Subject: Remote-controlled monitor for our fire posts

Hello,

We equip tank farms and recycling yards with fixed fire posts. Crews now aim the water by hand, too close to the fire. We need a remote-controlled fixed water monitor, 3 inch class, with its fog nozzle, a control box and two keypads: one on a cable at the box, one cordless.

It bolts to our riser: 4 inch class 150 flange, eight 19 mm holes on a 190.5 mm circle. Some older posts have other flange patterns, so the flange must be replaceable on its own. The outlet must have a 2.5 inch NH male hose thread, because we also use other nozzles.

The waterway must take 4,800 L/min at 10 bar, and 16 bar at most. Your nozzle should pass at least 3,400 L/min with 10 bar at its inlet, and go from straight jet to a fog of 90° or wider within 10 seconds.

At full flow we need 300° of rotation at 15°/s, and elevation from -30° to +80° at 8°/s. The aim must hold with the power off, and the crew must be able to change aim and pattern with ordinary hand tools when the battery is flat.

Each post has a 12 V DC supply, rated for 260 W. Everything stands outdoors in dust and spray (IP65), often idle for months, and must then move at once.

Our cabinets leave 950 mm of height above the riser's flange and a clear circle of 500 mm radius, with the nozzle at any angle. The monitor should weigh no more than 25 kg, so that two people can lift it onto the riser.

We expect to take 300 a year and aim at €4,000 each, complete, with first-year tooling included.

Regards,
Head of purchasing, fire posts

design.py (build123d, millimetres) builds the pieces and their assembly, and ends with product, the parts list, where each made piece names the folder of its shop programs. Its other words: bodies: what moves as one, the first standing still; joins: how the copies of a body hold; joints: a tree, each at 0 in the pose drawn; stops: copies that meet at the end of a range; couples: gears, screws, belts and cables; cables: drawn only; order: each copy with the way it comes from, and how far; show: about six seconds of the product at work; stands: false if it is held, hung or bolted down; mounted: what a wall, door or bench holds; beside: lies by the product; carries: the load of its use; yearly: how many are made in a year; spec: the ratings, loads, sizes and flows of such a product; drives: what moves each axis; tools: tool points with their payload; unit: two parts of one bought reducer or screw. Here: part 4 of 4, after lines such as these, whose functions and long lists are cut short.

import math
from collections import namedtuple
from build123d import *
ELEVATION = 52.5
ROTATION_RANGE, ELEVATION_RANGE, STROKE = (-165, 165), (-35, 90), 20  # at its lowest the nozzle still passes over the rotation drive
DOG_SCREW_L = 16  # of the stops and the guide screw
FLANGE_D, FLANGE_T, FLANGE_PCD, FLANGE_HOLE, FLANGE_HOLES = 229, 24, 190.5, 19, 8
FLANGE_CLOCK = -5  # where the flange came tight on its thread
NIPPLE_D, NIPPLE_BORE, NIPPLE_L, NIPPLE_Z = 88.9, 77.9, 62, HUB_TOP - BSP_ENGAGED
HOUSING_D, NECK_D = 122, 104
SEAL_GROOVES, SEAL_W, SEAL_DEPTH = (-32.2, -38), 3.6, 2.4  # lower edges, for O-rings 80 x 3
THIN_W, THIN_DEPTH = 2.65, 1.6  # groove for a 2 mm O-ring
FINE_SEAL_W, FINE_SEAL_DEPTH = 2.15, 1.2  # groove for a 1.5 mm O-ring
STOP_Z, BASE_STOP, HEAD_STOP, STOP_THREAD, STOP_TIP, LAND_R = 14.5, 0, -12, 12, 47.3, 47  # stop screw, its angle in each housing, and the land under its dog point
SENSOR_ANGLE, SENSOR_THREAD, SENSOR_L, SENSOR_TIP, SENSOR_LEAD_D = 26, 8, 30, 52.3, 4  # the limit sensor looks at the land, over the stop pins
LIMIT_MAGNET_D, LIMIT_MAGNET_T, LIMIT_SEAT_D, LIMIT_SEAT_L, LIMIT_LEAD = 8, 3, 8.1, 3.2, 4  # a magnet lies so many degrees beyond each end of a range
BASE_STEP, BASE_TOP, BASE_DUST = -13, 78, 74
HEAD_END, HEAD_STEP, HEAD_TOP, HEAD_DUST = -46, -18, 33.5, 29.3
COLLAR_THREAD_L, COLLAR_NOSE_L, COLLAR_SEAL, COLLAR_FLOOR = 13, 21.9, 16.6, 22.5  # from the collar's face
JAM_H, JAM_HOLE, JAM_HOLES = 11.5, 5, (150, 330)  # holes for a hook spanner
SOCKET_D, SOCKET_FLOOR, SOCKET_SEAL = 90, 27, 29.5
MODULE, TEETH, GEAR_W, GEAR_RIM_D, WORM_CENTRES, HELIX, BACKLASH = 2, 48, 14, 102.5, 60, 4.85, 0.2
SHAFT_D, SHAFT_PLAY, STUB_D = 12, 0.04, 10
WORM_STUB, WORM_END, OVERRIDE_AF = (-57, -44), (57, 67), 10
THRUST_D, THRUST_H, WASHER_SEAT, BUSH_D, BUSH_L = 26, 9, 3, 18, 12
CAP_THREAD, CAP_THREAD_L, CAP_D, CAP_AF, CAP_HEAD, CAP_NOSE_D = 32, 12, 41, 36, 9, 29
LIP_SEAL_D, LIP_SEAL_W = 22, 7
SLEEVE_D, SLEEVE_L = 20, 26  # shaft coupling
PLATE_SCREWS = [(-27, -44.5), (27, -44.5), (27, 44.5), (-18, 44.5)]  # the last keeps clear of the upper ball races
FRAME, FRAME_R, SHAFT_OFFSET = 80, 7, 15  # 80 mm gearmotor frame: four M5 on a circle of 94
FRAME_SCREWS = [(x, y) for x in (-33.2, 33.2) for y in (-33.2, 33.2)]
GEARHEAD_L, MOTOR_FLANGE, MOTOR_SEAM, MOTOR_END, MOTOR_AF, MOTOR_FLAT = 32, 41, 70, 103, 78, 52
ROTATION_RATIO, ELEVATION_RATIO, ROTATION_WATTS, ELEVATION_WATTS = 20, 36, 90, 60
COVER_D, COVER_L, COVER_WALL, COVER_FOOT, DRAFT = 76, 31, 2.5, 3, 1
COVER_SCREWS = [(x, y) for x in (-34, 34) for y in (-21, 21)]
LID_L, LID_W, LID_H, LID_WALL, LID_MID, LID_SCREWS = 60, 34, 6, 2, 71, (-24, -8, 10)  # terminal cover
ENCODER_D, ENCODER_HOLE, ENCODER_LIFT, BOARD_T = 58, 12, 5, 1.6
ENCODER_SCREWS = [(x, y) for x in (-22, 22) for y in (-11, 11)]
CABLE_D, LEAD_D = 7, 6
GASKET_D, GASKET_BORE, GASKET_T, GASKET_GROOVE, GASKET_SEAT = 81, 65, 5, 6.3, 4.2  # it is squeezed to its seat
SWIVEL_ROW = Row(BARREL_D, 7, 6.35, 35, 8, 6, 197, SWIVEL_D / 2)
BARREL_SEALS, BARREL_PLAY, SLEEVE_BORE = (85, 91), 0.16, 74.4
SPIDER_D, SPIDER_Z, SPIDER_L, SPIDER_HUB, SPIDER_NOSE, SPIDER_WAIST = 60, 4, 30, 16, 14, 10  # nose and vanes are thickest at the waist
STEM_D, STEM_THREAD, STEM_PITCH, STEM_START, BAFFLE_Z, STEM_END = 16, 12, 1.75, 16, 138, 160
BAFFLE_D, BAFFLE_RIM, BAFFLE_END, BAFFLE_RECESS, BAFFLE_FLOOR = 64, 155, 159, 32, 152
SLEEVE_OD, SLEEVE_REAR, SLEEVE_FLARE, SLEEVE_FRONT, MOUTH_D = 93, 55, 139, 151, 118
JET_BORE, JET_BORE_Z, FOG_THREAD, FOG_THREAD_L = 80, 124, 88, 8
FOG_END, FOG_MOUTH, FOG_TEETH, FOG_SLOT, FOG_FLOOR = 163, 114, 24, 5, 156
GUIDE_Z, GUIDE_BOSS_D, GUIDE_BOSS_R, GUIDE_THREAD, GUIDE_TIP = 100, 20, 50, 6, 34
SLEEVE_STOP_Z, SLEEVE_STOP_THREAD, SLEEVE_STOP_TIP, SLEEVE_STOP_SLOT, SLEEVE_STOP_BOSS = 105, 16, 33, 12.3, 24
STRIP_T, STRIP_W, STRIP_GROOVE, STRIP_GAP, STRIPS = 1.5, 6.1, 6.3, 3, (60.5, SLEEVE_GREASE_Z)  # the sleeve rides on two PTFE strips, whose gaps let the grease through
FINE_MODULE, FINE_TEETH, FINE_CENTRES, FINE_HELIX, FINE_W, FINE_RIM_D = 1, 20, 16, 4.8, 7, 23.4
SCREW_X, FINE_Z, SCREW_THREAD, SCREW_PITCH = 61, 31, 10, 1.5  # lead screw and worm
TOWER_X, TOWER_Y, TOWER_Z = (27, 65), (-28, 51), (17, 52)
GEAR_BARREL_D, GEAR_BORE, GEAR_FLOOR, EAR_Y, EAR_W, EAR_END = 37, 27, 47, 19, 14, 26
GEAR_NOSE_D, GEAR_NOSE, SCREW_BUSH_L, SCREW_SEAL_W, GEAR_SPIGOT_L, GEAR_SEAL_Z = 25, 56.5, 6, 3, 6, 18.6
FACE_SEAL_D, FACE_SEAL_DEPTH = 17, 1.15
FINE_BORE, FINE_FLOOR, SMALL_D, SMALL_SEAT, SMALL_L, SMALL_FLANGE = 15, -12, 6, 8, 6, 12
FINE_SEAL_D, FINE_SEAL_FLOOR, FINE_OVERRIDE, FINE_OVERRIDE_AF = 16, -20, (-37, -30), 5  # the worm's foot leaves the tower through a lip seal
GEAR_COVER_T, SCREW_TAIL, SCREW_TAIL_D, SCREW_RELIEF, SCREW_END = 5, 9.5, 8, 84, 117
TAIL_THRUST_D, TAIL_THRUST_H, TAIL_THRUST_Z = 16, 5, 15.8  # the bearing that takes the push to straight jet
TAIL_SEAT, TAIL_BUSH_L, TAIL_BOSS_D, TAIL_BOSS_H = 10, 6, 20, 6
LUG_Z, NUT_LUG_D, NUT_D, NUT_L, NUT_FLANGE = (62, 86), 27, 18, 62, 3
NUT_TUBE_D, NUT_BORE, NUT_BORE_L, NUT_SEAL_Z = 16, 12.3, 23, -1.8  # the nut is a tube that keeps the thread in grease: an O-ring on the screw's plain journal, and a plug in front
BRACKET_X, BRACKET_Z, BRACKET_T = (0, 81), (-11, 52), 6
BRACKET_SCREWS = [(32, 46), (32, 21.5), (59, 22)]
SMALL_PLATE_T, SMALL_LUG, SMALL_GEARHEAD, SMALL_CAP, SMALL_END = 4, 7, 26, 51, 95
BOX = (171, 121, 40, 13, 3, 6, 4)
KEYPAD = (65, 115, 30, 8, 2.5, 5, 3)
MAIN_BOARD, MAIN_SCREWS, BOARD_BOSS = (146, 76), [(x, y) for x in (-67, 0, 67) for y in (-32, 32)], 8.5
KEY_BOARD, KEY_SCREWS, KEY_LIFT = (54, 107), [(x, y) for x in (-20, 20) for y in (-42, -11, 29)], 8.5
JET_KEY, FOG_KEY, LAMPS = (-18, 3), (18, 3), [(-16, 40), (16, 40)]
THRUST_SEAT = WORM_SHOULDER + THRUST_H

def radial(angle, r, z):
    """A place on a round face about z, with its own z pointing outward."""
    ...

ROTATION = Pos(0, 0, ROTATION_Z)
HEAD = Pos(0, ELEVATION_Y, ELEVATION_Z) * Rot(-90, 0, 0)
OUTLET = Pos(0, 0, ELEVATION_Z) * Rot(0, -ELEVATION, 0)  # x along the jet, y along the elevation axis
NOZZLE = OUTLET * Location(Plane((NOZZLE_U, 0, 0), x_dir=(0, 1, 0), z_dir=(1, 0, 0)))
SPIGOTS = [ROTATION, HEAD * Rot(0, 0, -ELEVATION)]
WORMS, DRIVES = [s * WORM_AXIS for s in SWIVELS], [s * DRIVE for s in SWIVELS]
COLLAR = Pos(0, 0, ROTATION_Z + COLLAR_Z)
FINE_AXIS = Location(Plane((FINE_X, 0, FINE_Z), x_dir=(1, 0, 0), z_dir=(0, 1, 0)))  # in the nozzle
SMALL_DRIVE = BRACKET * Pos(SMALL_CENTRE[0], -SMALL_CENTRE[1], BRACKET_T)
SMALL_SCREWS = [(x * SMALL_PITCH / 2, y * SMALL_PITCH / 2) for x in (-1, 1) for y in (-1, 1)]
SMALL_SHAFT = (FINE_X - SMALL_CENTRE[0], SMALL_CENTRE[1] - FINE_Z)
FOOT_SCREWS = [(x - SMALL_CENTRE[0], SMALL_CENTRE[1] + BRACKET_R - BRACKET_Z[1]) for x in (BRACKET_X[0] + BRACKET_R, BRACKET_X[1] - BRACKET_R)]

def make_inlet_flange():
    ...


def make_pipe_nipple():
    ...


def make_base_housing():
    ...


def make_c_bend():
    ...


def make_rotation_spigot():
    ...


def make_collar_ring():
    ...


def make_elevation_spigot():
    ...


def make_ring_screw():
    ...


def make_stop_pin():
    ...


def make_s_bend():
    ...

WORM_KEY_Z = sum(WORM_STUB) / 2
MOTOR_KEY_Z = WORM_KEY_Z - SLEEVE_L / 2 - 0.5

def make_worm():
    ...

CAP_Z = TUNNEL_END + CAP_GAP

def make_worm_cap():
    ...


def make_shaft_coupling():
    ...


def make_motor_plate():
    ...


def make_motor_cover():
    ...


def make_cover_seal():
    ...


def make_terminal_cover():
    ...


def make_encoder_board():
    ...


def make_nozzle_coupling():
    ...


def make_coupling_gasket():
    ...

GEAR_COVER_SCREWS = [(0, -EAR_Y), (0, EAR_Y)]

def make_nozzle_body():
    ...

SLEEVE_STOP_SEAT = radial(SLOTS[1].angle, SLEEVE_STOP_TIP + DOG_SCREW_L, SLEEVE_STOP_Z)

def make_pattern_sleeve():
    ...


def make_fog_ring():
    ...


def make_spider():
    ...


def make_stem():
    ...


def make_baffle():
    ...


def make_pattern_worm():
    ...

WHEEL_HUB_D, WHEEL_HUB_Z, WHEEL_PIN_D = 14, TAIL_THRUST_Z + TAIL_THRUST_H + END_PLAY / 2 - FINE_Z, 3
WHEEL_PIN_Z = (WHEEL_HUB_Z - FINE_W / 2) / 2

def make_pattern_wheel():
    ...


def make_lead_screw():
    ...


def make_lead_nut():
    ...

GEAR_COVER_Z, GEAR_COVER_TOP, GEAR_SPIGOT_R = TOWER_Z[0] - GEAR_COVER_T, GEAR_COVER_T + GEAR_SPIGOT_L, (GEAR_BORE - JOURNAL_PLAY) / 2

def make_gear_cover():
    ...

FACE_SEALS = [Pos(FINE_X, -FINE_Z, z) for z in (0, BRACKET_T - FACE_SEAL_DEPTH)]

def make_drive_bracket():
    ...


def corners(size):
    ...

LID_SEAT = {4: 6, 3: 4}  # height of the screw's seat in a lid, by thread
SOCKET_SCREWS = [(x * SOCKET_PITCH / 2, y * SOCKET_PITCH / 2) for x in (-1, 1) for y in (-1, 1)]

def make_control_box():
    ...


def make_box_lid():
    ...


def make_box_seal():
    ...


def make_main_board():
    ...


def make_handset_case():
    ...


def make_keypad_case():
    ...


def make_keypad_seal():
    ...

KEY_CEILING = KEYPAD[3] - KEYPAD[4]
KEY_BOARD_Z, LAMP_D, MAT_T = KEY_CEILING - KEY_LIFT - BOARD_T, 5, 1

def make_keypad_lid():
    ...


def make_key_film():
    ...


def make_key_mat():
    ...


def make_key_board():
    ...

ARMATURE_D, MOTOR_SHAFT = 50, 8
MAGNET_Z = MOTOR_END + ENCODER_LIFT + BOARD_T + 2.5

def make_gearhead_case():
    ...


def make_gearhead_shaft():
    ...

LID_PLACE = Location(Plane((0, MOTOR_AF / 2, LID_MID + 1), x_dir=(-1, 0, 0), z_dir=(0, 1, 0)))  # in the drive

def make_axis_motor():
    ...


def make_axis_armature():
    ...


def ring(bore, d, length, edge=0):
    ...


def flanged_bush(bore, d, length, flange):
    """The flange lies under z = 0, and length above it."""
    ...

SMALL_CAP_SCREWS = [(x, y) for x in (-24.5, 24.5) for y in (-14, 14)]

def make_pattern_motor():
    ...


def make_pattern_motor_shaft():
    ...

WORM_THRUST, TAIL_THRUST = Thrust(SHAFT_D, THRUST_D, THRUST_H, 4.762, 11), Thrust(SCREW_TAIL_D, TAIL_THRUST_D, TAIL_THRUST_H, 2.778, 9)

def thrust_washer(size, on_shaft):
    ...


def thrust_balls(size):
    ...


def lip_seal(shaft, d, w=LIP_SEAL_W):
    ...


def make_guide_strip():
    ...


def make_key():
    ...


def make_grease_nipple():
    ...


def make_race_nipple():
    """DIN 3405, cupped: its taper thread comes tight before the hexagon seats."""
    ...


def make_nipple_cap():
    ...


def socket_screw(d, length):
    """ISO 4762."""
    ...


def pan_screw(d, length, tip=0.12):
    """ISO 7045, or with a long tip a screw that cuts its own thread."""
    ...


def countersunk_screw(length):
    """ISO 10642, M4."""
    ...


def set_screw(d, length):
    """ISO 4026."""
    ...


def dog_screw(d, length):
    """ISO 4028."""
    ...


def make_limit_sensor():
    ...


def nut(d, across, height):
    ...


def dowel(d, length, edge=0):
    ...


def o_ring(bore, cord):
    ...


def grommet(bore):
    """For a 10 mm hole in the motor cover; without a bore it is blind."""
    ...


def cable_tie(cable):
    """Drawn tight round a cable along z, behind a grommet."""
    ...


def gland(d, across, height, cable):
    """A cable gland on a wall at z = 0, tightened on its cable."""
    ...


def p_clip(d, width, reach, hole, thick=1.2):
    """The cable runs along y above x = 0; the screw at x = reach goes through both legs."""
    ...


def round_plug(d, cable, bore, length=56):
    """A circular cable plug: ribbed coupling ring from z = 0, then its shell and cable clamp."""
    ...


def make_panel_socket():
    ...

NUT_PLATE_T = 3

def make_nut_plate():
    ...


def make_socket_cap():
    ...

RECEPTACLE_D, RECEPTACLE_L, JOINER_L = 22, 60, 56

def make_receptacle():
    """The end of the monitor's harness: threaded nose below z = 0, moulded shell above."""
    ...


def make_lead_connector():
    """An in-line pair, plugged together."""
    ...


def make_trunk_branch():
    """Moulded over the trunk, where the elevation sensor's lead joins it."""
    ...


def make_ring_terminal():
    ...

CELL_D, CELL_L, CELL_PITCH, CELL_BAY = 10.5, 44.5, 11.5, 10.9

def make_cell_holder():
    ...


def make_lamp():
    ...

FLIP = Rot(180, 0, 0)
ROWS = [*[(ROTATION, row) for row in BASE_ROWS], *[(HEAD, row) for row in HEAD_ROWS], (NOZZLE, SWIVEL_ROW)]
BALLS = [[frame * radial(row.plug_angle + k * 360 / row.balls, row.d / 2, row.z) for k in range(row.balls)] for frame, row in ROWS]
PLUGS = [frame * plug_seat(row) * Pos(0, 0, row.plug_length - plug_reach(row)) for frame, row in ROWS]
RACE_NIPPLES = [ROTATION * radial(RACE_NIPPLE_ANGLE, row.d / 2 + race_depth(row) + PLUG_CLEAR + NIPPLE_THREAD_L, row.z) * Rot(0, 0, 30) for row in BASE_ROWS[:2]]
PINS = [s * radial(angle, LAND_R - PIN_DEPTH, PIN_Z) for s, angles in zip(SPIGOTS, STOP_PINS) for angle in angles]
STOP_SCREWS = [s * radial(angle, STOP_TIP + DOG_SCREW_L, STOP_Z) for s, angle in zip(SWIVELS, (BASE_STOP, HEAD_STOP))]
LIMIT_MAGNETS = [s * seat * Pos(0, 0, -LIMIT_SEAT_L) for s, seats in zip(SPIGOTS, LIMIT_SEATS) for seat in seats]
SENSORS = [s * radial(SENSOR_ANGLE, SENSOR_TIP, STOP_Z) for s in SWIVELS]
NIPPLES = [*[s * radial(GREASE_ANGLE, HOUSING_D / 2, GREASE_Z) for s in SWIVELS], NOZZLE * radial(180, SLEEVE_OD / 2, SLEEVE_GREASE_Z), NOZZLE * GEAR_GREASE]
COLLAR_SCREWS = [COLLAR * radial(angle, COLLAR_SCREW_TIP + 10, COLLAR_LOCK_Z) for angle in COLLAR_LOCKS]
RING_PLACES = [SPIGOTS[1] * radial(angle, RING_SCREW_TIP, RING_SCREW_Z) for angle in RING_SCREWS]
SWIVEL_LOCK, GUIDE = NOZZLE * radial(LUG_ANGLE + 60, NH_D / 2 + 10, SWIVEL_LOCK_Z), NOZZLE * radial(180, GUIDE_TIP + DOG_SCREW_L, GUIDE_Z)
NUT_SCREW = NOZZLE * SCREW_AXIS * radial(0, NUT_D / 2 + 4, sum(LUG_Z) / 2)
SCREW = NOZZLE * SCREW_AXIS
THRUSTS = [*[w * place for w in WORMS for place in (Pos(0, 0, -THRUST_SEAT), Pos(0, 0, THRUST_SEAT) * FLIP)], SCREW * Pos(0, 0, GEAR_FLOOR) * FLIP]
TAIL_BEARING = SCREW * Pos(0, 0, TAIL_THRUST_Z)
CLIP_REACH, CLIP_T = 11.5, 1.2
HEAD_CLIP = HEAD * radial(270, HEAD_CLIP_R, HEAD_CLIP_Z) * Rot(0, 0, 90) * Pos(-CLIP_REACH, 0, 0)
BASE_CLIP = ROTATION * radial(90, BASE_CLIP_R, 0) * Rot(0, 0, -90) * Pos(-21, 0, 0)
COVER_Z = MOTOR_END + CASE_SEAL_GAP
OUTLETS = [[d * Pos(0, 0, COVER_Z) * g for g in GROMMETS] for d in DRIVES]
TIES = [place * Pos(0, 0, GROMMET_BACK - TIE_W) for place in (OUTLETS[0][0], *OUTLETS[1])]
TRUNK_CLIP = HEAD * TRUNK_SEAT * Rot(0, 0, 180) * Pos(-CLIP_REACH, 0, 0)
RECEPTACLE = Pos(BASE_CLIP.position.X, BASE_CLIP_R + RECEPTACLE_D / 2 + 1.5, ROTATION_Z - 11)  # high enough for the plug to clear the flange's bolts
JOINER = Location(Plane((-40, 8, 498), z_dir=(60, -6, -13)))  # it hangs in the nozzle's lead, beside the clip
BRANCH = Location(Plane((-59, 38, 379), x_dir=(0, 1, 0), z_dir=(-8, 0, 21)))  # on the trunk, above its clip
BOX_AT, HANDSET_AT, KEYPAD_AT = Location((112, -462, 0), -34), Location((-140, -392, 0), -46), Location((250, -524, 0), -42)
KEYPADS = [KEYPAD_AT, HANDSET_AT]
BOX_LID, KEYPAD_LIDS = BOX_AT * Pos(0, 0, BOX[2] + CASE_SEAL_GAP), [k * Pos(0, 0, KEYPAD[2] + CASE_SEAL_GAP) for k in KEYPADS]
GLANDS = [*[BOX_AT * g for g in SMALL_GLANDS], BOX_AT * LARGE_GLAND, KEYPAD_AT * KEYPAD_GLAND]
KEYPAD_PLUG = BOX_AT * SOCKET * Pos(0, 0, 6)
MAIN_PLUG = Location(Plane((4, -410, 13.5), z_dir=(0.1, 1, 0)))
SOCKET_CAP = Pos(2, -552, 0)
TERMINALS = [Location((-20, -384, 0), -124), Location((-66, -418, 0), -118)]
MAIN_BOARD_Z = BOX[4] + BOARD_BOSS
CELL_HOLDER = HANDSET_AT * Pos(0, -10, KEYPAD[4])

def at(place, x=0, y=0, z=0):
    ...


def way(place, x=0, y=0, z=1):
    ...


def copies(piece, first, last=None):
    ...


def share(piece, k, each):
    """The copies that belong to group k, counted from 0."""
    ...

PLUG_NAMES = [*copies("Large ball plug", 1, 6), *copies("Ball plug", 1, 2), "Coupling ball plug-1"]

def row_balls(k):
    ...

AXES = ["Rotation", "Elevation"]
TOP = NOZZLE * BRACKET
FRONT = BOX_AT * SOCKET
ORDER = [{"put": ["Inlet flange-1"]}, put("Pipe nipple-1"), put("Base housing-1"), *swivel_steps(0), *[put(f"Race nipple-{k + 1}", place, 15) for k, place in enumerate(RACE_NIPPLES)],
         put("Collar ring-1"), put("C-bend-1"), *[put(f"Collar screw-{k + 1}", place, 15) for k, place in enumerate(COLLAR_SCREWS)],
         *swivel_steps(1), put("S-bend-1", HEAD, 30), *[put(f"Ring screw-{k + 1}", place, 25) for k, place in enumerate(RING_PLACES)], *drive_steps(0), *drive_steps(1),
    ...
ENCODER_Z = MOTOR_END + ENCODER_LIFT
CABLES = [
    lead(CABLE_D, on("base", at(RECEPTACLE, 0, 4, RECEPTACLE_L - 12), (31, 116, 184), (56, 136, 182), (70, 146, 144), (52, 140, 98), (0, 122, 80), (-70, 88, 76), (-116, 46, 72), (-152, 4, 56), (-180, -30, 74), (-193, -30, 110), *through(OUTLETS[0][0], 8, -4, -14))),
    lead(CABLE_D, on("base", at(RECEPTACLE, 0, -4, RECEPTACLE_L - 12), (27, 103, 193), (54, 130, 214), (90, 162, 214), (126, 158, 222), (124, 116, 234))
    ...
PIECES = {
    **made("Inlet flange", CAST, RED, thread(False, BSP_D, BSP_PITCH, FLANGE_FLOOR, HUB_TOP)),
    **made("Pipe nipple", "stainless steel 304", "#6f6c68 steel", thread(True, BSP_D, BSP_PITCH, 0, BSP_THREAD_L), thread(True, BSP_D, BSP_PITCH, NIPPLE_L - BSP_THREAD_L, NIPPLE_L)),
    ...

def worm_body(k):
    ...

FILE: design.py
BODIES = {
    "base": ["Inlet flange-1", "Pipe nipple-1", "Base housing-1"],
    "turret": ["Rotation spigot-1", "Collar ring-1", "C-bend-1", *copies("Water seal", 1, 2), "Water seal-5", "Dust seal-1", "Stop pin-1", *copies("Collar screw", 1, 3), *row_balls(6), *row_balls(7), *PLUG_NAMES[6:8], *share("Limit magnet", 0, 2),
               *[f"{piece}-2" for piece in ("Stop screw", "Limit sensor", "Sensor nut", "Grease nipple", "Worm cap", "Lip seal", "Motor plate", "Encoder board", "Terminal cover", "Motor cover", "Cover seal", "Grommet", "Cable tie")], "Elevation gearhead-1", "Elevation motor-1", "Lead grommet-1", "Lead tie-1",
               *[name for piece, each in (("Worm bush", 2), ("Thrust housing washer", 2), ("Thrust balls", 2), ("Plate screw", 4), ("Motor screw", 4), ("Cover screw", 4), ("Terminal screw", 3), ("Encoder screw", 4), ("Encoder spacer", 4)) for name in share(piece, 1, each)],
               "Lead clip-1", "Trunk clip-1", *copies("Clip screw", 1, 2), "Lead connector-1", "Trunk branch-1"],
    "outlet": ["Elevation spigot-1", *copies("Water seal", 3, 4), "Dust seal-2", *copies("Stop pin", 2, 3), *share("Limit magnet", 1, 2), *copies("Ring screw", 1, 6), *row_balls(8), PLUG_NAMES[8], "Thrust housing washer-5", "Thrust balls-5",
               *[f"{piece}-1" for piece in ("Stub seal", "S-bend", "Nozzle coupling", "Coupling gasket", "Coupling lock screw", "Nozzle body", "Spider", "Stem", "Baffle", "Baffle nut", "Screw bush", "Screw seal", "Gear cover seal", "Tail bush", "Tail housing washer", "Tail balls", "Small lip seal", "Gear cover", "Drive bracket", "Pattern motor")],
               "Grease nipple-4", *copies("Sleeve seal", 1, 2), *copies("Bracket seal", 1, 2), *copies("Small bush", 1, 2), *copies("Gear cover screw", 1, 2), *copies("Bracket screw", 1, 3), *copies("Pattern motor screw", 1, 4), *copies("Motor foot screw", 1, 2), *copies("Cap screw", 1, 4)],
    "sleeve": ["Pattern sleeve-1", "Fog ring-1", "Lead nut-1", "Nut seal-1", "Nut plug-1", "Nut screw-1", "Guide screw-1", "Sleeve stop-1", "Grease nipple-3", "Nipple cap-1", *copies("Guide strip", 1, 2)],
    "rotation worm": worm_body(0), "rotation armature": ["Rotation armature-1", "Encoder magnet-1"], "elevation worm": worm_body(1), "elevation armature": ["Elevation armature-1", "Encoder magnet-2"],
    "lead screw": ["Lead screw-1", "Pattern wheel-1", "Wheel pin-1", "Thrust shaft washer-5", "Tail shaft washer-1"], "pattern worm": ["Pattern worm-1", "Pattern motor shaft-1"]}


def hinge(name, parent, place):
    return {"name": name, "type": "hinge", "on": parent, "moves": name, "at": at(place), "axis": way(place)}


JET = way(NOZZLE)
LOCKED = {  # threads with removable thread locker
    "Base housing-1": [*PLUG_NAMES[:6], "Stop screw-1", "Limit sensor-1", "Worm cap-1"], "C-bend-1": [*PLUG_NAMES[6:8], "Stop screw-2", "Limit sensor-2", "Worm cap-2", *copies("Collar screw", 1, 3)], "Elevation spigot-1": copies("Ring screw", 1, 6),
    "Nozzle coupling-1": [PLUG_NAMES[8], "Coupling lock screw-1"], "Spider-1": ["Stem-1"], "Pattern sleeve-1": ["Guide screw-1", "Sleeve stop-1", "Nut screw-1", "Fog ring-1"], "Lead nut-1": ["Nut plug-1"]}
product = {
    "name": "Remote-controlled fire water monitor", "yearly": 300, "pieces": PIECES, "bodies": BODIES,
    "joins": [*[[a, b, "press"] for a, b in (
        ("Worm bush-1", "Base housing-1"), ("Worm bush-2", "Worm cap-1"), ("Worm bush-3", "C-bend-1"), ("Worm bush-4", "Worm cap-2"), ("Lip seal-1", "Worm cap-1"), ("Lip seal-2", "Worm cap-2"),
        ("Stop pin-1", "Rotation spigot-1"), ("Stop pin-2", "Elevation spigot-1"), ("Stop pin-3", "Elevation spigot-1"), ("Spider-1", "Nozzle body-1"), ("Screw bush-1", "Nozzle body-1"), ("Screw seal-1", "Nozzle body-1"), ("Small bush-1", "Nozzle body-1"), ("Small bush-2", "Drive bracket-1"),
        ("Tail bush-1", "Gear cover-1"), ("Small lip seal-1", "Nozzle body-1"), ("Wheel pin-1", "Pattern wheel-1"),  # bushes, seals and the pin are sold oversize and drawn at their seats' sizes
        ("Thrust housing washer-1", "Base housing-1"), ("Thrust housing washer-3", "C-bend-1"), ("Thrust housing washer-5", "Nozzle body-1"), ("Tail housing washer-1", "Gear cover-1"),  # a push fit, kept by the thrust; the cages turn at half speed
        ("Gland stopper-1", "Small gland-2"))],  # the gland's nut squeezes its seal onto the stopper
        *[["Pipe nipple-1", name, "glue"] for name in ("Inlet flange-1", "Base housing-1")],  # anaerobic pipe sealant in the wedged tapers
        *[[name, host, "glue"] for host, names in LOCKED.items() for name in names],
        *[[name, f"{axis} spigot-1", "glue"] for k, axis in enumerate(AXES) for name in share("Limit magnet", k, 2)],  # north outward at one end of the range, south at the other
        *[[f"Encoder magnet-{k + 1}", f"{axis} armature-1", "glue"] for k, axis in enumerate(AXES)], *[[f"Key film-{n}", f"Keypad lid-{n}", "glue"] for n in (1, 2)], ["Cell holder-1", "Handset case-1", "glue"],
        *[[f"{colour} lamp-{n}", f"Key board-{n}", "solder"] for colour in ("Red", "Green") for n in (1, 2)], ["Receptacle clip-1", "Receptacle-1", "clamp"], *[[cell, "Cell holder-1", "snap"] for cell in copies("Cell", 1, 3)]],
    "joints": [
        {"name": "rotation", "type": "hinge", "on": "base", "moves": "turret", "at": at(ROTATION), "axis": [0, 0, 1], "range": list(ROTATION_RANGE)},
        {"name": "elevation", "type": "hinge", "on": "turret", "moves": "outlet", "at": at(HEAD), "axis": [0, -1, 0], "range": [angle - ELEVATION for angle in ELEVATION_RANGE]},
        {"name": "pattern", "type": "slide", "on": "outlet", "moves": "sleeve", "at": at(NOZZLE, z=GUIDE_Z), "axis": JET, "range": [0, STROKE]},
        hinge("rotation worm", "base", WORMS[0]), hinge("rotation armature", "base", DRIVES[0] * FLIP), hinge("elevation worm", "turret", WORMS[1]), hinge("elevation armature", "turret", DRIVES[1] * FLIP),
        hinge("lead screw", "outlet", SCREW * Pos(0, 0, FINE_Z)), hinge("pattern worm", "outlet", NOZZLE * FINE_AXIS)],
    "stops": [{"joint": "pattern", "at": end, "between": ["Sleeve stop-1", "Nozzle body-1"]} for end in (0, STROKE)],
    "couples": [
        {"follows": "rotation worm", "drive": "rotation", "ratio": TEETH, "between": ["Worm-1", "Rotation spigot-1"]},
        {"follows": "rotation armature", "drive": "rotation worm", "ratio": -ROTATION_RATIO, "between": ["Rotation armature-1", "Rotation gearhead shaft-1"], "unit": True},
        {"follows": "elevation worm", "drive": "elevation", "ratio": -TEETH, "between": ["Worm-2", "Elevation spigot-1"]},
        {"follows": "elevation armature", "drive": "elevation worm", "ratio": -ELEVATION_RATIO, "between": ["Elevation armature-1", "Elevation gearhead shaft-1"], "unit": True},
        {"follows": "lead screw", "drive": "pattern", "ratio": -360 / SCREW_PITCH, "between": ["Lead screw-1", "Lead nut-1"]},
        {"follows": "pattern worm", "drive": "lead screw", "ratio": FINE_TEETH, "between": ["Pattern worm-1", "Pattern wheel-1"]}],
    # Rotation 0.286 N m x 20 x 81%, elevation 0.191 N m x 36 x 73%, each x 48 x 45% in the worm. Pattern 0.0477 N m x 3 x 90% x 20 x 45%, less 0.05 in the seals, then 26% in the M10 screw, against 650 N of water and drag.
    # Worms and screw lock themselves. Peak is at the bridges' current limits, which are set in hardware: 16, 10 and 5 A.
    # The controller ramps each motor. Whatever the encoder's count says, a swivel's limit sensor feels a magnet 6 degrees before each end of the range, and its pole tells which end: there the axis creeps, halts on the field's level and corrects the count. At the lowest elevation the creep begins only 4 degrees before the end, so that -30 is reached at full speed.
    # So nothing is homed, and no motor drives onto a stop pin after the aim was set by hand. A sensor that reads 0 V holds its axis to creep speed. The sleeve's ends show as a rise in current.
    "drives": [{"joint": "rotation", "by": ["Rotation motor-1", "Rotation armature-1"], "rated": 100, "peak": 152, "speed": 18.7},
               {"joint": "elevation", "by": ["Elevation motor-1", "Elevation armature-1"], "rated": 107, "peak": 153, "speed": 10.4},
               {"joint": "pattern", "by": ["Pattern motor-1", "Pattern motor shaft-1"], "rated": 1210, "peak": 1860, "speed": 2.5}],
    "tools": [{"on": "Fog ring-1", "at": at(NOZZLE, z=FOG_END), "payload_kg": 2}],  # the water in the S-bend and nozzle
    "carries": [{"on": ["Nozzle body-1"], "newtons": 3600, "way": [-v for v in JET]}],  # the jet's reaction at the waterway's rating, 4800 L/min and 10 bar; this nozzle passes about 3800
    # Supply: 12 V DC, 21 A with all three motors at rated load; their own limits add up to 31 A, so the controller holds their sum to 21 A. It runs from the ring terminals to J1 of the main board, through 25 A fuse F1 and 35 A stop relay K1 to three synchronous bridges of 50 A MOSFETs. 5 V, 0.2 A, from U1.
    # The stop loop at J2, the bridges' thermistors or the controller open K1; the loop is linked until a stop button is wired through the spare gland.
    # Rotation motor, 10.5 A, limit 16: its bridge, J3, main cable, the plug's 23 A poles, its own lead, terminals on its encoder board. Elevation motor, 7 A, limit 10: its bridge, J4, main cable, 23 A poles, trunk.
    # Pattern motor, 3.3 A, limit 5: 4 A fuse F3, its bridge, J5, main cable, 7.5 A poles, trunk, nozzle lead.
    # Encoders and limit sensors, 5 V: J6, in the same cables; the rotation's sensor has a lead from the receptacle, the elevation's a branch of the trunk.
    # Wired keypad, 5 V and serial line: J7, socket, its cable. Cordless keypad: three AAA cells, 4.5 V, and the receiver on the main board.
    "cables": CABLES, "order": ORDER,
    "show": [{"move": {"rotation": -70, "elevation": -40, "pattern": STROKE}, "seconds": 1.5}, {"move": {"rotation": 100, "elevation": -25}, "seconds": 2},
             {"move": {"rotation": 30, "elevation": -70, "pattern": 0}, "seconds": 1.3}, {"move": {"rotation": 0, "elevation": 0}, "seconds": 1.3}],
    "stands": False, "mounted": ["Inlet flange-1"], "beside": ["Control box-1", "Handset case-1", "Keypad case-1"],  # the riser, with its gasket and eight bolts, is the site's
    "spec": {"grams": 21400,
             "volts": 12, "watts": 260, "ip": 65, "mates": [["Inlet flange-1", f"PCD {FLANGE_PCD}"]],
             "loads": [*[{"in": name, "bar": 16} for name in ("Base housing-1", "C-bend-1", "S-bend-1", "Nozzle body-1")], {"on": "Baffle-1", "newtons": 4500, "way": JET, "at": at(NOZZLE, z=BAFFLE_Z)}],
             "flows": [{"of": "water", "bar": 10, "in": [0, 0, 12], "out": at(NOZZLE, JET_BORE / 2 - 2, 0, SLEEVE_FRONT), "bore": 8}]}}


if __name__ == "__main__":
    worm, cap, coupling, plate, cover, terminal, encoder = make_worm(), make_worm_cap(), make_shaft_coupling(), make_motor_plate(), make_motor_cover(), make_terminal_cover(), make_encoder_board()
    gearhead, output, motor, armature, key, nipple = make_gearhead_case(), make_gearhead_shaft(), make_axis_motor(), make_axis_armature(), make_key(), make_grease_nipple()
    bush, lip, small_bush, strip = ring(SHAFT_D, BUSH_D, BUSH_L, 0.4), lip_seal(SHAFT_D, LIP_SEAL_D), flanged_bush(SMALL_D, SMALL_SEAT, SMALL_L, SMALL_FLANGE), make_guide_strip()
    housing_washer, balls, shaft_washer = thrust_washer(WORM_THRUST, False), thrust_balls(WORM_THRUST), thrust_washer(WORM_THRUST, True)
    spheres, plugs = [Solid.make_sphere(row.ball / 2) for _, row in ROWS], [dog_screw(row.plug, row.plug_length) for _, row in ROWS]
    keypad_lid, keypad_seal, film, mat, key_board, lamp = make_keypad_lid(), make_keypad_seal(), make_key_film(), make_key_mat(), make_key_board(), make_lamp()
    pin, ring_screw, cover_seal, tapping, long_m3 = make_stop_pin(), make_ring_screw(), make_cover_seal(), pan_screw(2.9, 9.5, 0.8), pan_screw(3, 12)
    assembly = Compound(children=[
        Rot(0, 0, FLANGE_CLOCK) * make_inlet_flange(),  # Inlet flange-1
        Pos(0, 0, NIPPLE_Z) * make_pipe_nipple(),  # Pipe nipple-1
        ROTATION * make_base_housing(),  # Base housing-1
        SPIGOTS[0] * make_rotation_spigot(),  # Rotation spigot-1
        COLLAR * Pos(0, 0, -JAM_H) * make_collar_ring(),  # Collar ring-1
        Pos() * make_c_bend(),  # C-bend-1
        SPIGOTS[1] * make_elevation_spigot(),  # Elevation spigot-1
        OUTLET * make_s_bend(),  # S-bend-1
        *[place * spheres[0] for row in BALLS[:6] for place in row],  # Large ball
        *[place * spheres[6] for row in BALLS[6:8] for place in row],  # Ball
        *[place * spheres[8] for place in BALLS[8]],  # Coupling ball
        *[place * plugs[0] for place in PLUGS[:6]],  # Large ball plug
        *[place * plugs[6] for place in PLUGS[6:8]],  # Ball plug
        PLUGS[8] * set_screw(SWIVEL_ROW.plug, SWIVEL_ROW.plug_length),  # Coupling ball plug-1
        *[place * make_race_nipple() for place in RACE_NIPPLES],  # Race nipple
        *[place * o_ring(80, 3) for place in [*[s * Pos(0, 0, z + SEAL_W / 2) for s in SPIGOTS for z in SEAL_GROOVES], COLLAR * Pos(0, 0, COLLAR_SEAL + SEAL_W / 2)]],  # Water seal
        *[s * Pos(0, 0, z + THIN_W / 2) * o_ring(100, 2) for s, z in zip(SPIGOTS, (BASE_DUST, HEAD_DUST))],  # Dust seal
        SPIGOTS[1] * Pos(0, 0, SOCKET_SEAL + THIN_W / 2) * o_ring(89, 2),  # Stub seal-1
        *[place * pin for place in PINS],  # Stop pin
        *[place * dog_screw(STOP_THREAD, DOG_SCREW_L) for place in STOP_SCREWS],  # Stop screw
        *[place * dowel(LIMIT_MAGNET_D, LIMIT_MAGNET_T, 0.2) for place in LIMIT_MAGNETS],  # Limit magnet
        *[place * make_limit_sensor() for place in SENSORS],  # Limit sensor
        *[place * Pos(0, 0, HOUSING_D / 2 - SENSOR_TIP) * nut(SENSOR_THREAD, 13, 4) for place in SENSORS],  # Sensor nut
        *[place * set_screw(6, 10) for place in COLLAR_SCREWS],  # Collar screw
        *[place * ring_screw for place in RING_PLACES],  # Ring screw
        *[place * nipple for place in NIPPLES],  # Grease nipple
        *[w * worm for w in WORMS],  # Worm
        *[w * Pos(0, 0, z) * bush for w in WORMS for z in (-THRUST_SEAT - BUSH_L, THRUST_SEAT)],  # Worm bush
        *[place * housing_washer for place in THRUSTS],  # Thrust housing washer
        *[place * Pos(0, 0, THRUST_H / 2) * balls for place in THRUSTS],  # Thrust balls
        *[place * Pos(0, 0, THRUST_H) * FLIP * shaft_washer for place in THRUSTS],  # Thrust shaft washer
        *[w * Pos(0, 0, CAP_Z) * cap for w in WORMS],  # Worm cap
        *[w * Pos(0, 0, CAP_Z + CAP_HEAD - 1) * FLIP * lip for w in WORMS],  # Lip seal
        *[w * Pos(0, 0, z) * key for w in WORMS for z in (WORM_KEY_Z, MOTOR_KEY_Z)],  # Key
        *[w * Pos(0, 0, WORM_STUB[1] - SLEEVE_L - 0.2) * coupling for w in WORMS],  # Shaft coupling
        *[d * plate for d in DRIVES],  # Motor plate
        *[d * Pos(x, y) * socket_screw(5, 16) for d in DRIVES for x, y in PLATE_SCREWS],  # Plate screw
        DRIVES[0] * gearhead,  # Rotation gearhead-1
        DRIVES[0] * Location((0, -SHAFT_OFFSET, 0), 90) * output,  # Rotation gearhead shaft-1
        DRIVES[0] * motor,  # Rotation motor-1
        DRIVES[0] * armature,  # Rotation armature-1
        DRIVES[1] * gearhead,  # Elevation gearhead-1
        DRIVES[1] * Location((0, -SHAFT_OFFSET, 0), 90) * output,  # Elevation gearhead shaft-1
        DRIVES[1] * motor,  # Elevation motor-1
        DRIVES[1] * armature,  # Elevation armature-1
        *[d * Pos(x, y, MOTOR_FLANGE) * socket_screw(5, 50) for d in DRIVES for x, y in FRAME_SCREWS],  # Motor screw
        *[d * Pos(x, y, MOTOR_END) * ring(3.2, 6, ENCODER_LIFT) for d in DRIVES for x, y in ENCODER_SCREWS],  # Encoder spacer
        *[d * Pos(0, 0, ENCODER_Z) * encoder for d in DRIVES],  # Encoder board
        *[d * Pos(x, y, ENCODER_Z + BOARD_T) * long_m3 for d in DRIVES for x, y in ENCODER_SCREWS],  # Encoder screw
        *[d * Pos(0, 0, MAGNET_Z) * ring(MOTOR_SHAFT + 0.06, 20, 4) for d in DRIVES],  # Encoder magnet
        *[d * Pos(0, 0, MOTOR_END) * cover_seal for d in DRIVES],  # Cover seal
        *[d * Pos(0, 0, COVER_Z) * cover for d in DRIVES],  # Motor cover
        *[d * Pos(x, y, COVER_Z + COVER_FOOT) * pan_screw(4, 12) for d in DRIVES for x, y in COVER_SCREWS],  # Cover screw
        *[outlets[0] * grommet(CABLE_D) for outlets in OUTLETS],  # Grommet
        OUTLETS[1][1] * grommet(LEAD_D),  # Lead grommet-1
        *[place * cable_tie(CABLE_D) for place in TIES[:2]],  # Cable tie
        TIES[2] * cable_tie(LEAD_D),  # Lead tie-1
        OUTLETS[0][1] * grommet(0),  # Blind grommet-1
        *[d * LID_PLACE * terminal for d in DRIVES],  # Terminal cover
        *[d * LID_PLACE * Pos(0, y, LID_H) * long_m3 for d in DRIVES for y in LID_SCREWS],  # Terminal screw
        NOZZLE * make_nozzle_coupling(),  # Nozzle coupling-1
        SWIVEL_LOCK * set_screw(6, 10),  # Coupling lock screw-1
        NOZZLE * Pos(0, 0, -GASKET_T) * make_coupling_gasket(),  # Coupling gasket-1
        NOZZLE * make_nozzle_body(),  # Nozzle body-1
        *[NOZZLE * Pos(0, 0, z + THIN_W / 2) * o_ring(71, 2) for z in BARREL_SEALS],  # Sleeve seal
        NOZZLE * Pos(0, 0, SPIDER_Z) * make_spider(),  # Spider-1
        NOZZLE * make_stem(),  # Stem-1
        NOZZLE * make_baffle(),  # Baffle-1
        NOZZLE * Pos(0, 0, BAFFLE_FLOOR) * nut(12, 18, 6),  # Baffle nut-1
        NOZZLE * make_pattern_sleeve(),  # Pattern sleeve-1
        *[NOZZLE * Pos(0, 0, z) * strip for z in STRIPS],  # Guide strip
        NOZZLE * make_fog_ring(),  # Fog ring-1
        GUIDE * dog_screw(GUIDE_THREAD, DOG_SCREW_L),  # Guide screw-1
        NOZZLE * SLEEVE_STOP_SEAT * dog_screw(SLEEVE_STOP_THREAD, DOG_SCREW_L),  # Sleeve stop-1
        NIPPLES[2] * make_nipple_cap(),  # Nipple cap-1
        SCREW * Pos(0, 0, LUG_Z[0]) * make_lead_nut(),  # Lead nut-1
        SCREW * Pos(0, 0, LUG_Z[0] + NUT_SEAL_Z + FINE_SEAL_W / 2) * o_ring(SHAFT_D, 1.5),  # Nut seal-1
        SCREW * Pos(0, 0, LUG_Z[0] + NUT_L) * set_screw(SCREW_THREAD, 6),  # Nut plug-1
        NUT_SCREW * set_screw(4, 4),  # Nut screw-1
        SCREW * make_lead_screw(),  # Lead screw-1
        SCREW * Pos(0, 0, FINE_Z) * make_pattern_wheel(),  # Pattern wheel-1
        SCREW * radial(0, -WHEEL_HUB_D / 2, FINE_Z + WHEEL_PIN_Z) * dowel(WHEEL_PIN_D, WHEEL_HUB_D),  # Wheel pin-1
        SCREW * Pos(0, 0, GEAR_FLOOR) * ring(SHAFT_D, BUSH_D, SCREW_BUSH_L, 0.4),  # Screw bush-1

        SCREW * Pos(0, 0, GEAR_FLOOR + SCREW_BUSH_L) * lip_seal(SHAFT_D, BUSH_D, SCREW_SEAL_W),  # Screw seal-1
        SCREW * Pos(0, 0, GEAR_COVER_Z) * make_gear_cover(),  # Gear cover-1
        SCREW * Pos(0, 0, GEAR_SEAL_Z + FINE_SEAL_W / 2) * o_ring(24, 1.5),  # Gear cover seal-1
        TAIL_BEARING * FLIP * ring(SCREW_TAIL_D, TAIL_SEAT, TAIL_BUSH_L),  # Tail bush-1
        TAIL_BEARING * thrust_washer(TAIL_THRUST, False),  # Tail housing washer-1
        TAIL_BEARING * Pos(0, 0, TAIL_THRUST_H / 2) * thrust_balls(TAIL_THRUST),  # Tail balls-1
        TAIL_BEARING * Pos(0, 0, TAIL_THRUST_H) * FLIP * thrust_washer(TAIL_THRUST, True),  # Tail shaft washer-1
        *[SCREW * Pos(x, y, GEAR_COVER_Z) * FLIP * socket_screw(4, 12) for x, y in GEAR_COVER_SCREWS],  # Gear cover screw
        NOZZLE * FINE_AXIS * make_pattern_worm(),  # Pattern worm-1
        *[NOZZLE * FINE_AXIS * place * small_bush for place in (Pos(0, 0, FINE_FLOOR) * FLIP, Pos(0, 0, TOWER_Y[1]))],  # Small bush
        NOZZLE * FINE_AXIS * Pos(0, 0, FINE_SEAL_FLOOR - LIP_SEAL_W) * lip_seal(SMALL_D, FINE_SEAL_D),  # Small lip seal-1
        TOP * make_drive_bracket(),  # Drive bracket-1
        *[TOP * place * Pos(0, 0, FACE_SEAL_DEPTH / 2) * o_ring(FACE_SEAL_D, 1.5) for place in FACE_SEALS],  # Bracket seal
        *[TOP * Pos(x, -z, BRACKET_T - 0.12) * countersunk_screw(14) for x, z in BRACKET_SCREWS],  # Bracket screw
        NOZZLE * SMALL_DRIVE * make_pattern_motor(),  # Pattern motor-1
        NOZZLE * SMALL_DRIVE * Pos(*SMALL_SHAFT) * make_pattern_motor_shaft(),  # Pattern motor shaft-1
        *[NOZZLE * SMALL_DRIVE * Pos(x, y, SMALL_LUG) * socket_screw(4, 12) for x, y in SMALL_SCREWS],  # Pattern motor screw
        *[NOZZLE * SMALL_DRIVE * Pos(x, y, SMALL_PLATE_T) * socket_screw(4, 10) for x, y in FOOT_SCREWS],  # Motor foot screw
        *[NOZZLE * SMALL_DRIVE * Pos(x, y, SMALL_CAP) * pan_screw(3, 6) for x, y in SMALL_CAP_SCREWS],  # Cap screw
        HEAD_CLIP * p_clip(LEAD_D, 10, CLIP_REACH, 4.4, CLIP_T),  # Lead clip-1
        TRUNK_CLIP * p_clip(CABLE_D, 8, CLIP_REACH, 4.4, CLIP_T),  # Trunk clip-1
        *[place * Pos(CLIP_REACH, 0, 2 * CLIP_T) * pan_screw(4, 8) for place in (HEAD_CLIP, TRUNK_CLIP)],  # Clip screw
        JOINER * make_lead_connector(),  # Lead connector-1
        BRANCH * make_trunk_branch(),  # Trunk branch-1
        BASE_CLIP * p_clip(RECEPTACLE_D - 0.2, 12, 21, 5.4, 1.5),  # Receptacle clip-1
        BASE_CLIP * Pos(21, 0, 3) * socket_screw(5, 10),  # Receptacle screw-1
        RECEPTACLE * make_receptacle(),  # Receptacle-1
        BOX_AT * make_control_box(),  # Control box-1
        BOX_AT * Pos(0, 0, BOX[2]) * make_box_seal(),  # Box seal-1
        BOX_LID * make_box_lid(),  # Box lid-1
        *[BOX_LID * Pos(x, y, LID_SEAT[4]) * pan_screw(4, 12) for x, y in corners(BOX)],  # Box screw
        BOX_AT * Pos(0, 0, MAIN_BOARD_Z) * make_main_board(),  # Main board-1
        *[BOX_AT * Pos(x, y, MAIN_BOARD_Z + BOARD_T) * tapping for x, y in MAIN_SCREWS],  # Main board screw
        *[place * gland(16, 19, 23, 6) for place in GLANDS[:2]],  # Small gland
        *[place * Pos(0, 0, -BOX[4] - 5) * nut(16, 22, 5) for place in GLANDS[:2]],  # Small gland nut
        GLANDS[1] * dowel(6.04, 22),  # Gland stopper-1
        GLANDS[2] * gland(20, 24, 27, 9),  # Large gland-1
        GLANDS[2] * Pos(0, 0, -BOX[4] - 5) * nut(20, 26, 5),  # Large gland nut-1
        FRONT * make_panel_socket(),  # Keypad socket-1
        *[FRONT * Pos(x, y, 3) * pan_screw(3, 10) for x, y in SOCKET_SCREWS],  # Socket screw
        FRONT * Pos(0, 0, -BOX[4] - NUT_PLATE_T) * make_nut_plate(),  # Nut plate-1
        KEYPAD_PLUG * round_plug(26, 6, 22),  # Keypad plug-1
        MAIN_PLUG * round_plug(27, 9, 22),  # Main plug-1
        SOCKET_CAP * make_socket_cap(),  # Socket cap-1
        *[place * make_ring_terminal() for place in TERMINALS],  # Ring terminal
        KEYPAD_AT * make_keypad_case(),  # Keypad case-1
        HANDSET_AT * make_handset_case(),  # Handset case-1
        GLANDS[3] * gland(12, 15, 19, 6),  # Keypad gland-1
        GLANDS[3] * Pos(0, 0, -KEYPAD[4] - 5) * nut(12, 17, 5),  # Keypad gland nut-1
        *[k * Pos(0, 0, KEYPAD[2]) * keypad_seal for k in KEYPADS],  # Keypad seal
        *[k * keypad_lid for k in KEYPAD_LIDS],  # Keypad lid
        *[k * Pos(x, y, LID_SEAT[3]) * pan_screw(3, 8) for k in KEYPAD_LIDS for x, y in corners(KEYPAD)],  # Keypad screw
        *[k * Pos(0, 0, KEYPAD[3]) * film for k in KEYPAD_LIDS],  # Key film
        *[k * Pos(0, 0, KEY_CEILING) * mat for k in KEYPAD_LIDS],  # Key mat
        *[k * Pos(0, 0, KEY_BOARD_Z) * key_board for k in KEYPAD_LIDS],  # Key board
        *[k * Pos(x, y, KEY_BOARD_Z) * FLIP * tapping for k in KEYPAD_LIDS for x, y in KEY_SCREWS],  # Key board screw
        *[k * Pos(*LAMPS[0], KEY_BOARD_Z + BOARD_T) * lamp for k in KEYPAD_LIDS],  # Red lamp
        *[k * Pos(*LAMPS[1], KEY_BOARD_Z + BOARD_T) * lamp for k in KEYPAD_LIDS],  # Green lamp
        CELL_HOLDER * make_cell_holder(),  # Cell holder-1
        *[CELL_HOLDER * Pos(k * CELL_PITCH, CELL_L / 2, 1.5 + CELL_D / 2) * Rot(90, 0, 0) * Solid.make_cylinder(CELL_D / 2, CELL_L) for k in (-1, 0, 1)],  # Cell
    ])
